We sell hand measuring tools to garages, engine rebuilders and machine fitters, and we need a folding pocket feeler gauge for narrow gaps such as valve clearances, piston ring gaps and bearing play.
The user holds it in one hand, picks a blade of known thickness and tries it in the gap.

1. Blades of 0.0015, 0.002 and 0.0025 in, then every thousandth from 0.003 to 0.025 in.
2. Each blade within 0.005 mm of its nominal thickness.
3. An opened blade reaches at least 55 mm beyond the body. Its tip enters a recess 7.5 mm wide to a depth of 5 mm.
4. Any blade can be pushed out with a thumb and swung through at least 180 degrees, with no tool.
5. Blades lock by finger force, open or closed. With 0.2 N m applied to the lock, a blade holds 1 N sideways at its tip. A strong user's 0.3 N m does no damage.
6. From locked to free takes no more than one turn or stroke. Fingers alone, again up to 0.3 N m, cannot take anything off the gauge.
7. Closed, it is no larger than 90 x 18 x 22 mm over everything, and no blade tip stands out of the body.
8. Mass no more than 80 g.
9. A creased blade can be replaced on a bench with an ordinary screwdriver.
10. It lives in pockets and tool drawers, among oil and damp hands. An occasional wipe with oil must be enough to keep rust away.
11. Volume: 20,000 gauges a year.

The maker is a small measuring-tool firm with presses, lathes, milling, grinding and laser cutting. Outside suppliers cover heading, moulding, casting, heat treatment, plating, precision strip and standard fasteners.

The designer's answer:

**What the brief comes down to**

1. The list gives 26 blades, or leaves. Their thicknesses add up to 0.328 in, or 8.33 mm, and that stack sets the thickness of the gauge.

2. Two needs conflict. A locked leaf must hold 1 N at its tip, yet a leaf only 0.038 mm thick must move under a thumb. The friction therefore has to be switched on and off.

**One fan, one pivot**

3. All leaves turn on one post at one end of a holder. The alternative is a pivot at each end, with half the leaves on each. Tips 69.85 mm from their pivot must miss the other post, so the pivots stand at least 73 mm apart and the body grows to about 87 mm. The leaves still overlap along most of it, so it gets no thinner, and it needs a second lock.

4. A leaf is 76.2 mm long with a 12.7 mm heel. Its tip lies 69.85 mm from the pivot and the holder ends 7.3 mm behind it, so 62.5 mm is usable. A parallel leaf of heel width would not enter the 7.5 mm recess. One of tip width could not hold the 6 mm pivot hole. The leaf therefore tapers to 6.35 mm at the tip.

5. A shoulder takes 0.7 mm off each edge, 13.4 to 14.1 mm from the pivot. Where the holder's spine begins, the leaf's half width is then 5.3 mm, clear of the bend that starts at 5.7 mm. A taper straight from the end of the parallel heel would be 5.9 mm there, past the start of the bend.

6. From the rear, the leaves run from 0.024 in down to 0.0015 in, and the 0.025 in leaf comes last. The two thickest guard the thin ones.

**Friction that can be switched off**

7. A rivet with a spring washer would be simplest. To hold 1 N at the tip it needs 70 N mm on each leaf all the time. A thumb 12 mm from the pivot would then push with about 6 N on an edge 0.038 mm thick and crease it. A rivet also prevents replacement. A knurled nut on a threaded post releases the whole stack.

8. The holder is a channel of 0.9 mm steel with cheeks 8.5 to 8.6 mm apart, which leaves at most 0.27 mm of play with leaves of nominal thickness. The nut must close that play, so the cheeks have to bend. If the spine ran past the pivot, the nut's hub would press only 1.2 mm from the bend, where the cheek is far too stiff. The spine therefore starts 21.4 mm from the pivot, and the cheeks are free for about 20 mm.

9. With such leaves, each cheek moves up to 0.134 mm over the 15.5 mm between hub and root. As a beam held flat at both ends, its stress is 3 x 206,000 x 0.9 x 0.134 / 15.5² = 310 MPa, against 355 MPa yield for S355. Sheet of 1.2 mm would reach 414 MPa. If all 26 leaves were 0.005 mm too thin, the play would grow by 0.13 mm to 0.40 mm, and the stress to about 460 MPa, past yield. Before release, the gauge check must therefore be tied to the measured thickness of the stack, not to a fixed gap alone.

10. The gap in the spine is also the thumb opening. A curved cutaway of 11.5 mm radius bares up to 4.8 mm of the leaves' edges. The thumb pushes there, and the leaves leave by the open side.

11. The nut runs on a No. 10-32 thread. With friction of 0.15, 0.2 N m gives 200 / (0.50 + 0.57) = 187 N, where the two terms are the thread and the hub. With leaves of nominal thickness, bending the cheeks takes up to about 75 N. The remaining 110 N holds a leaf with 2 x 0.1 x 110 x 3.75 / 69.85 = 1.2 N at the tip, taking 0.1 for oiled leaves.

12. The cheek lies between nut and leaves, so tightening does not drag the front leaf round.

**Keeping the post still and the nut on**

13. The thread would turn the post with the nut. The post has two flats 4.85 mm apart, in a rear hole 5 mm across its flats. They run the whole length of the journal, so the post stays keyed when it slides in a slack gauge. At 0.3 N m the flats' edges carry about 300 / 3.27 = 92 N each.

14. A slotted No. 4-40 screw seats on the post's end, 0.8 mm beyond the nut when the nut just touches the cheek. Its 5.55 mm head stops the nut after one turn. A No. 8 post thread would leave a wall of only 0.17 mm round this screw; No. 10 leaves 0.5 mm.

15. A nut forced back at 0.3 N m presses on the head with 300 / (0.50 + 0.39) = 337 N and drags it with 0.15 x 2.6 x 337 = 131 N mm, or 0.13 N m. The screw is tightened to 0.4 N m and has a locking patch.

**Making 520,000 leaves and their holders**

16. Leaves: spring steel strip, bought hardened, polished and rolled to size, one coil for each thickness. Usual strip over 0.3 mm holds only 0.008 mm, so strip for the 14 leaves from 0.012 in up is ordered to within 0.005 mm, at a higher price. Every coil of it is measured before blanking, and one outside the limit goes back. One blanking outline serves the set. Hardening afterwards would warp the leaves. Edges are brushed, since a chamfer would consume a thin leaf. Our press does not feed strip under 0.05 mm, so the 0.0015 in leaf is laser cut from strip held taut.

17. Holder: progressive die, then tumbling and nickel plating. The folds alone would scatter the gap by about 0.1 mm. At 8.7 mm the cheek would reach about 425 MPa by the formula above, so it might take a small set. Bending it would also use up more of the nut's pull and leave an estimated 0.9 N at the tip. The die's last station therefore sizes the gap, and a gauge check after plating passes only holders between 8.5 and 8.6 mm. The blank lies so that both folds cross the grain, with an inside radius of 1.4 mm, about one and a half thicknesses. The front hole is 6.2 mm, to allow for scatter in the folds.

18. Post: cold headed from 23MnB4 bolt steel, thread rolled, drilled, tapped and nickel plated. Heading forms the head and flats without cutting.

19. Nut: turned from 11SMnPb30 free-cutting bar, knurled, tapped and blackened.

20. Bought: the retaining screw, a slotted pan head No. 4-40 x 1/8 in.

**Putting 26 loose leaves together**

21. Lay the oiled leaves in a nest that leaves their heels free, 0.024 in first and 0.025 in last.

22. Slide the holder over the heels. Push the post in from the rear with its flats lined up. Its thread passes the leaf holes with 0.6 mm to spare all round, and a cone behind the thread lines them up.

23. Run on the nut, seat the screw, and only then lift the gauge from the nest. Fan and count the leaves, lock them and fold them.

**Check against the brief**

- 1, sizes: met, 26 leaves.
- 2, accuracy: met, up to 0.011 in with usual strip, and from 0.012 in up with strip ordered to within 0.005 mm and measured coil by coil. Blanking leaves the thickness as it was.
- 3, reach and tip: met, 62.5 mm; the leaf is 6.7 mm wide 5 mm behind its tip.
- 4, opening: swing met, about 326 degrees from closed to the end of the spine. Whether a thumb can push out the thinnest leaves unharmed is to be tested.
- 5, locking: to be tested; the estimate is 1.2 N in the widest holder that passes the gauge check, with leaves of nominal thickness. With all of them 0.005 mm too thin it is 0.8 N, a miss, until the check goes by the measured stack. At 0.3 N m the post pulls about 280 N, or 53 MPa on its 5.3 mm² thread section over the tapped bore.
- 6, release: met, 0.27 / 0.79 or a third of a turn frees the stack, and half a turn if all leaves are 0.005 mm too thin. Retention at 0.3 N m is to be tested; the screw's seating torque is three times the drag.
- 7, closed size: met, 79.3 x 15.2 x 19.4 mm. Tips lie 2.1 mm inside the holder's end, and still about 0.4 mm inside when pushed against the spine.
- 8, mass: met, 70 g, of which the leaves are 46 g.
- 9, replacement: met; screw and nut come off and the post pushes out.
- 10, rust: to be tested. The leaves have only their oil film.
- 11, volume: not shown yet. The hours for 520,000 leaves, 20,000 of them laser cut, and for 20,000 hand assemblies have to be worked out against the shop's capacity; tool life is to be tested.

Weak spots, which we accept:

- The lock depends on the holder's gap, and keeping it takes a die station and some scrap. A tight holder leaves about 0.17 mm of play.
- Scatter of punch and header can bring a leaf's 0.15 mm play on the post below 0.1 mm. It still turns.
- The thinnest leaves crease if forced, which is why they can be replaced.

design.py (build123d, millimetres) builds the pieces and their assembly, and ends with product, the parts list, where each made piece names the folder of its shop programs. Its other words: bodies: what moves as one, the first standing still; joints: a tree, each at 0 in the pose drawn; after: joints that move first; holds_by: the pair that keeps a setting, or hand, or load; lifted: off the floor for this move; stops: copies that meet at the end of a range; followers: pushed along until they touch; order: each copy with the way it comes from, and how far; show: about six seconds of the product at work; stands: false if it is held, hung or bolted down; limbs: a latch, tab or flap that bends as part of its piece; yearly: how many are made in a year; spec: the ratings, loads, sizes and flows of such a product.

FILE: design.py
"""Folding feeler gauge: 26 tapered leaves in a channel holder, locked by a knurled nut.

Each piece has the pivot as its z axis, +z toward the nut. Leaves and holder run along +x, the spine lies at +y.
"""
from math import cos, degrees, radians, sin, sqrt, tan

from build123d import *

INCH = 25.4

# Leaves of hardened and tempered strip, from the rear cheek to the front one: the two thickest guard the thin ones
SIZES = [*range(24, 2, -1), 2.5, 2, 1.5, 25]  # thousandths of an inch
THICKNESS = {size: size * INCH / 1000 for size in SIZES}
LEAF_LENGTH = 3 * INCH
HEEL_W = INCH / 2  # the heel ends in a half round
TIP_W, TIP_R = INCH / 4, INCH / 4
SHOULDER_X, SHOULDER_STEP = 13.4, 0.7
LEAF_CORNER_R = 0.4
PIVOT_HOLE = 6
REACH = LEAF_LENGTH - HEEL_W / 2
TIP_CORNER_X = REACH - TIP_R + sqrt(TIP_R**2 - (TIP_W / 2) ** 2)

# Holder, of strip hard enough for the cheeks to spring back
SHEET, BEND_R = 0.9, 1.4
GAP = 8.6  # between the cheeks, unloaded: the widest that the gauge check passes
OPEN_Y, SPINE_Y = -6.5, 7.1  # the open edge, and the inside of the spine
EYE_R = 7.3
END_X, END_R = 72, 8.8
CUTAWAY_X, CUTAWAY_Y, CUTAWAY_R = 11.5, 13, 11.5
CHEEK_CORNER_R = 0.8
FRONT_HOLE = 6.2  # with play for the scatter of the bends
KEY_FLATS = 5  # the rear hole is the leaves' hole with two flats, which keep the post from turning
FLEX_ROOT = 20  # up to here the cheeks are free of the spine, and spring
PLAY = GAP - sum(THICKNESS.values())
BEND_Y = SPINE_Y - BEND_R
END_Y = (OPEN_Y + SPINE_Y + SHEET) / 2
SPINE_FROM = CUTAWAY_X + sqrt(CUTAWAY_R**2 - (CUTAWAY_Y - SPINE_Y) ** 2)
SPINE_TO = END_X - END_R + sqrt(END_R**2 - (SPINE_Y - END_Y) ** 2)

# Lock nut
NUT_D, NUT_H = 14.3, 5
HUB_D, HUB_H = 9, 2.5  # bears on the cheek opposite the post's head, and lifts the rim for the fingers
NUT_BEVEL, NUT_BEVEL_ANGLE = 0.9, 30
NUT_CHAMFER = 0.3  # at the back of the rim
HUB_ROOT_R = 0.5
RECESS_D, RECESS_DEPTH = 6.2, 1.4  # drilled in the hub, to clear the post's cone and the run-out of its thread
KNURL_TEETH, KNURL_DEPTH = 56, 0.3
NUT_Z = GAP + SHEET

# Pivot post: a slip fit in cheeks and leaves. With screw and nut off, a thumb pushes it out to change a leaf
POST_D, POST_PITCH = 0.19 * INCH, INCH / 32  # No. 10-32 UNF
POST_HEAD_D, POST_HEAD_H, POST_HEAD_R = 9, 1.5, 0.5
POST_PLAY = 0.15  # the journal has its flats all along, so it stays keyed when a slack nut lets it slide back
JOURNAL_D, JOURNAL_FLATS = PIVOT_HOLE - POST_PLAY, KEY_FLATS - POST_PLAY
JOURNAL_END = GAP + 0.6  # inside the front cheek
LEAD_ANGLE = 30  # a cone from the thread up to the journal lines the leaves up as the post goes in
POST_CHAMFER = 0.3
NUT_TRAVEL = 0.8  # one turn, up to the screw's head
POST_END = NUT_Z + NUT_H + NUT_TRAVEL
THREAD_FROM = JOURNAL_END + (JOURNAL_D - POST_D) / 2 / tan(radians(LEAD_ANGLE))
TAP_DRILL, DRILL_DEPTH, TAP_DEPTH, DRILL_POINT = 2.25, 6, 4.2, 118

# Retaining screw: ASME B18.6.3 slotted pan head; it is seated on the post's end with 0.4 N m, and a patch locks its thread
SCREW_D, SCREW_PITCH, SCREW_L = 0.112 * INCH, INCH / 40, INCH / 8  # No. 4-40 UNC x 1/8
SCREW_HEAD_D, SCREW_HEAD_H, SCREW_HEAD_R = 5.55, 1.7, 0.3
SLOT_W, SLOT_DEPTH = 0.9, 0.9

PIVOT_HEIGHT = 66.2
HOLDER_ANGLE = -66
FAN = dict(zip(SIZES, [250, 246, 241, 236, 231, 226, 223, 219, 216, 211, 207, 203, 199,
                       195, 191, 188, 183, 180, 177, 173, 170, 167, 163, 159, 155, 150]))
LEAF_Z = {size: sum(THICKNESS[behind] for behind in SIZES[:i]) for i, size in enumerate(SIZES)}

ON_BASE = (Align.CENTER, Align.CENTER, Align.MIN)
HANGING = (Align.CENTER, Align.CENTER, Align.MAX)


def make_leaf(size):
    with BuildPart() as leaf:
        with BuildSketch() as outline:
            with BuildLine():
                edge = Polyline((0, HEEL_W / 2), (SHOULDER_X, HEEL_W / 2),
                                (SHOULDER_X + SHOULDER_STEP, HEEL_W / 2 - SHOULDER_STEP), (TIP_CORNER_X, TIP_W / 2))
                mirror(edge, about=Plane.XZ)
                RadiusArc((TIP_CORNER_X, TIP_W / 2), (TIP_CORNER_X, -TIP_W / 2), TIP_R)
                CenterArc((0, 0), HEEL_W / 2, 90, 180)
            make_face()
            fillet(outline.vertices().filter_by_position(Axis.X, SHOULDER_X / 2, REACH), LEAF_CORNER_R)
            Circle(PIVOT_HOLE / 2, mode=Mode.SUBTRACT)
        extrude(amount=THICKNESS[size])
    return leaf.part


def holder_side():
    """The holder seen along the pivot: eye, finger cutaway, arched end and square-ended spine."""
    with BuildSketch() as side:
        with Locations((0, OPEN_Y)):
            Rectangle(END_X - END_R, SPINE_Y - OPEN_Y, align=Align.MIN)
        Circle(EYE_R)
        with Locations((END_X - END_R, END_Y)):
            Circle(END_R)
        with Locations((-EYE_R, OPEN_Y)):
            Rectangle(EYE_R + END_X, SPINE_Y - OPEN_Y, align=Align.MIN, mode=Mode.INTERSECT)
        with Locations((0, BEND_Y)):  # the eye stays flat, short of the bend
            Rectangle(2 * EYE_R, BEND_R, align=(Align.CENTER, Align.MIN), mode=Mode.SUBTRACT)
        with Locations((CUTAWAY_X, CUTAWAY_Y)):
            Circle(CUTAWAY_R, mode=Mode.SUBTRACT)
        fillet(side.vertices().filter_by_position(Axis.Y, OPEN_Y - 1, SPINE_Y - BEND_R / 2), CHEEK_CORNER_R)
        with Locations((SPINE_FROM, SPINE_Y)):  # the spine's ends are square
            Rectangle(SPINE_TO - SPINE_FROM, SHEET, align=Align.MIN)
    return side.sketch


def double_d(diameter, flats):
    with BuildSketch() as section:
        Circle(diameter / 2)
        Rectangle(2 * diameter, flats, mode=Mode.INTERSECT)
    return section.sketch


def make_holder():
    with BuildPart() as holder:
        with BuildSketch(Plane.YZ):
            with Locations((SPINE_Y + SHEET, GAP / 2)):
                RectangleRounded(2 * HEEL_W, GAP + 2 * SHEET, BEND_R + SHEET, align=(Align.MAX, Align.CENTER))
            with Locations((SPINE_Y, GAP / 2)):
                RectangleRounded(2 * HEEL_W, GAP, BEND_R, align=(Align.MAX, Align.CENTER), mode=Mode.SUBTRACT)
        extrude(amount=END_X, both=True)
        extrude(holder_side(), amount=GAP + SHEET, both=True, mode=Mode.INTERSECT)
        with BuildSketch(Plane.XY.offset(GAP)):
            Circle(FRONT_HOLE / 2)
        extrude(amount=SHEET, mode=Mode.SUBTRACT)
        extrude(double_d(PIVOT_HOLE, KEY_FLATS), amount=-SHEET, mode=Mode.SUBTRACT)
    return holder.part


def make_pivot_post():
    with BuildPart() as post:
        with BuildSketch(Plane.XZ):  # journal, cone and thread
            Polygon((0, -SHEET), (JOURNAL_D / 2, -SHEET), (JOURNAL_D / 2, JOURNAL_END), (POST_D / 2, THREAD_FROM),
                    (POST_D / 2, POST_END), (0, POST_END), align=None)
        revolve(axis=Axis.Z)
        chamfer(post.edges().sort_by(Axis.Z)[-1], POST_CHAMFER)
        Box(POST_HEAD_D, JOURNAL_FLATS, 2 * POST_END, mode=Mode.INTERSECT)
        with Locations((0, 0, -SHEET)):
            Cylinder(POST_HEAD_D / 2, POST_HEAD_H, align=HANGING)
        fillet(post.edges().sort_by(Axis.Z)[0], POST_HEAD_R)
        with BuildSketch(Plane.XZ.shift_origin((0, 0, POST_END))):  # tapped bore for the retaining screw
            point = TAP_DRILL / 2 / tan(radians(DRILL_POINT / 2))
            Polygon((0, 0), (0, -DRILL_DEPTH), (TAP_DRILL / 2, point - DRILL_DEPTH), (TAP_DRILL / 2, -TAP_DEPTH),
                    (SCREW_D / 2, -TAP_DEPTH), (SCREW_D / 2, 0), align=None)
        revolve(axis=Axis.Z, mode=Mode.SUBTRACT)
    return post.part


def make_lock_nut():
    rim = NUT_D / 2
    recess_cone = (RECESS_D - POST_D) / 2 / tan(radians(DRILL_POINT / 2))
    with BuildPart() as nut:
        with BuildSketch(Plane.XZ) as section:
            Polygon((POST_D / 2, RECESS_DEPTH + recess_cone), (RECESS_D / 2, RECESS_DEPTH), (RECESS_D / 2, 0),
                    (HUB_D / 2, 0), (HUB_D / 2, HUB_H), (rim - NUT_CHAMFER, HUB_H),
                    (rim, HUB_H + NUT_CHAMFER), (rim, NUT_H - NUT_BEVEL * tan(radians(NUT_BEVEL_ANGLE))),
                    (rim - NUT_BEVEL, NUT_H), (POST_D / 2, NUT_H), align=None)
            fillet(section.vertices().sort_by_distance((HUB_D / 2, HUB_H))[0], HUB_ROOT_R)
        revolve(axis=Axis.Z)
        with BuildSketch():  # straight knurl, 90 degree grooves
            with PolarLocations(rim, KNURL_TEETH):
                RegularPolygon(KNURL_DEPTH, 4)
        extrude(amount=NUT_H, mode=Mode.SUBTRACT)
    return nut.part


def make_retaining_screw():
    with BuildPart() as screw:
        Cylinder(SCREW_HEAD_D / 2, SCREW_HEAD_H, align=ON_BASE)
        fillet(screw.edges().sort_by(Axis.Z)[-1], SCREW_HEAD_R)
        Cylinder(SCREW_D / 2, SCREW_L, align=HANGING)
        with Locations((0, 0, SCREW_HEAD_H)):
            Box(SCREW_HEAD_D, SLOT_W, SLOT_DEPTH, align=HANGING, mode=Mode.SUBTRACT)
    return screw.part


if __name__ == "__main__":
    pivot = Pos(0, 0, PIVOT_HEIGHT) * Rot(90, 0, 0)
    frame = pivot * Rot(0, 0, HOLDER_ANGLE)
    leaf = {size: pivot * Pos(0, 0, LEAF_Z[size]) * Rot(0, 0, FAN[size]) * make_leaf(size) for size in SIZES}
    assembly = Compound(children=[
        frame * make_holder(),  # Holder-1
        leaf[24],  # Leaf 24 thou-1
        leaf[23],  # Leaf 23 thou-1
        leaf[22],  # Leaf 22 thou-1
        leaf[21],  # Leaf 21 thou-1
        leaf[20],  # Leaf 20 thou-1
        leaf[19],  # Leaf 19 thou-1
        leaf[18],  # Leaf 18 thou-1
        leaf[17],  # Leaf 17 thou-1
        leaf[16],  # Leaf 16 thou-1
        leaf[15],  # Leaf 15 thou-1
        leaf[14],  # Leaf 14 thou-1
        leaf[13],  # Leaf 13 thou-1
        leaf[12],  # Leaf 12 thou-1
        leaf[11],  # Leaf 11 thou-1
        leaf[10],  # Leaf 10 thou-1
        leaf[9],  # Leaf 9 thou-1
        leaf[8],  # Leaf 8 thou-1
        leaf[7],  # Leaf 7 thou-1
        leaf[6],  # Leaf 6 thou-1
        leaf[5],  # Leaf 5 thou-1
        leaf[4],  # Leaf 4 thou-1
        leaf[3],  # Leaf 3 thou-1
        leaf[2.5],  # Leaf 2.5 thou-1
        leaf[2],  # Leaf 2 thou-1
        leaf[1.5],  # Leaf 1.5 thou-1
        leaf[25],  # Leaf 25 thou-1
        frame * make_pivot_post(),  # Pivot post-1
        frame * Pos(0, 0, NUT_Z) * make_lock_nut(),  # Lock nut-1
        frame * Pos(0, 0, POST_END) * make_retaining_screw(),  # Retaining screw-1
    ])

PIVOT, FRONT, REAR = [0, 0, PIVOT_HEIGHT], [0, -1, 0], [0, 1, 0]
LEAF = {size: f"Leaf {size:g} thou" for size in SIZES}
SWING = {size: f"swing {size:g}" for size in SIZES}
FOLD = {size: 360 + HOLDER_ANGLE - FAN[size] for size in SIZES}  # from the fan into line with the holder
PAST_LINE, TO_SPINE_END = 3, -326  # from there, a leaf meets the inside of the spine, or its end
PAST_LINE_AT_BEND = {SIZES[0]: 1.2, SIZES[-1]: 2.7}  # the two outer leaves meet the bends sooner
SWING_RANGE = {size: [FOLD[size] + TO_SPINE_END, FOLD[size] + PAST_LINE_AT_BEND.get(size, PAST_LINE)] for size in SIZES}

FLEX = degrees(PLAY / (FLEX_ROOT + HEEL_W / 2))
LOCKED = -round(360 * radians(FLEX) * (FLEX_ROOT - HUB_D / 2) / POST_PITCH)
FREE, OUT = 180, 360  # the nut backed off, and against the screw's head
ALONG_X, ALONG_Z = cos(radians(HOLDER_ANGLE)), sin(radians(HOLDER_ANGLE))

product = {
    "name": "Feeler gauge",
    "yearly": 20000,
    "pieces": {
        "Holder": {"folder": "holder", "material": "structural steel S355", "finish": "nickel"},
        **{LEAF[size]: {"folder": f"leaf_{size:g}".replace(".", "_"), "material": "spring steel", "finish": "steel"}
           for size in SIZES},
        "Pivot post": {"folder": "pivot_post", "material": "bolt steel 23MnB4", "finish": "nickel", "threads": [
            {"male": True, "d": POST_D, "pitch": POST_PITCH, "from": [0, 0, THREAD_FROM], "to": [0, 0, POST_END]},
            {"male": False, "d": SCREW_D, "pitch": SCREW_PITCH, "from": [0, 0, POST_END - TAP_DEPTH], "to": [0, 0, POST_END]}]},
        "Lock nut": {"folder": "lock_nut", "material": "free-cutting steel 11SMnPb30", "finish": "blackened steel", "threads": [
            {"male": False, "d": POST_D, "pitch": POST_PITCH, "from": [0, 0, RECESS_DEPTH], "to": [0, 0, NUT_H]}]},
        "Retaining screw": {"bought": "slotted pan head machine screw No. 4-40 x 1/8, ASME B18.6.3, with thread-locking patch",
                            "material": "steel", "finish": "nickel", "threads": [
            {"male": True, "d": SCREW_D, "pitch": SCREW_PITCH, "from": [0, 0, 0], "to": [0, 0, -SCREW_L]}]},
    },
    "bodies": {"holder": ["Holder-1", "Pivot post-1", "Retaining screw-1"], "nut": ["Lock nut-1"],
               **{LEAF[size]: [f"{LEAF[size]}-1"] for size in SIZES}},
    "joints": [
        {"name": "lock", "type": "screw", "on": "holder", "moves": "nut", "at": PIVOT, "axis": FRONT,
         "pitch": POST_PITCH, "range": [LOCKED, OUT]},
        # each leaf is held by friction on its two neighbours, which the nut presses through the cheek
        *[{"name": SWING[size], "type": "hinge", "on": "holder", "moves": LEAF[size], "at": PIVOT, "axis": FRONT,
           "range": SWING_RANGE[size], "after": {"lock": FREE}, "holds_by": ["Lock nut-1", "Holder-1"], "lifted": True}
          for size in SIZES],
    ],
    "limbs": [{"name": "cheek", "of": "Holder-1", "range": [0, FLEX], "axis": [ALONG_Z, 0, -ALONG_X],
               "at": [FLEX_ROOT * ALONG_X, -GAP - SHEET / 2, PIVOT_HEIGHT + FLEX_ROOT * ALONG_Z],
               "box": [[-EYE_R - SHEET, OPEN_Y - SHEET, GAP / 2], [FLEX_ROOT, SPINE_Y, GAP + 2 * SHEET]]}],
    "followers": [{"joint": "cheek", "between": ["cheek", "Lock nut-1"], "toward": -1}],
    "stops": [
        {"joint": "cheek", "at": FLEX, "between": ["cheek", "Leaf 25 thou-1"]},
        {"joint": "lock", "at": OUT, "between": ["Lock nut-1", "Retaining screw-1"]},
        *[{"joint": SWING[size], "at": end, "between": [f"{LEAF[size]}-1", "Holder-1"]}
          for size in SIZES for end in SWING_RANGE[size]],
    ],
    "order": [
        # the loose leaves lie in a nest, heels free, and stay there until holder, post and nut are on
        *[{"put": [f"{LEAF[size]}-1"], "from": FRONT, "travel": 10} for size in SIZES],
        {"put": ["Holder-1"], "from": [1, 0, 0], "travel": 30},
        {"put": ["Pivot post-1"], "from": REAR, "travel": 20},
        {"put": ["Lock nut-1"], "from": FRONT, "travel": 8},
        {"put": ["Retaining screw-1"], "from": FRONT, "travel": 8},
    ],
    "show": [
        {"move": {"lock": FREE}, "seconds": 0.5},
        {"move": {SWING[size]: FOLD[size] for size in SIZES}, "seconds": 1.5},
        {"move": {SWING[12]: FOLD[12] - 180}, "seconds": 1.2},
        {"move": {"lock": LOCKED}, "seconds": 0.6},
        {"move": {"lock": FREE}, "seconds": 0.6},
        {"move": {SWING[size]: 0 for size in SIZES}, "seconds": 1.5},
        {"move": {"lock": LOCKED}, "seconds": 0.5},
    ],
    "stands": False,
    "spec": {"grams": 70, "loads": [{"joint": "lock", "newton_metres": 0.3}]},
}
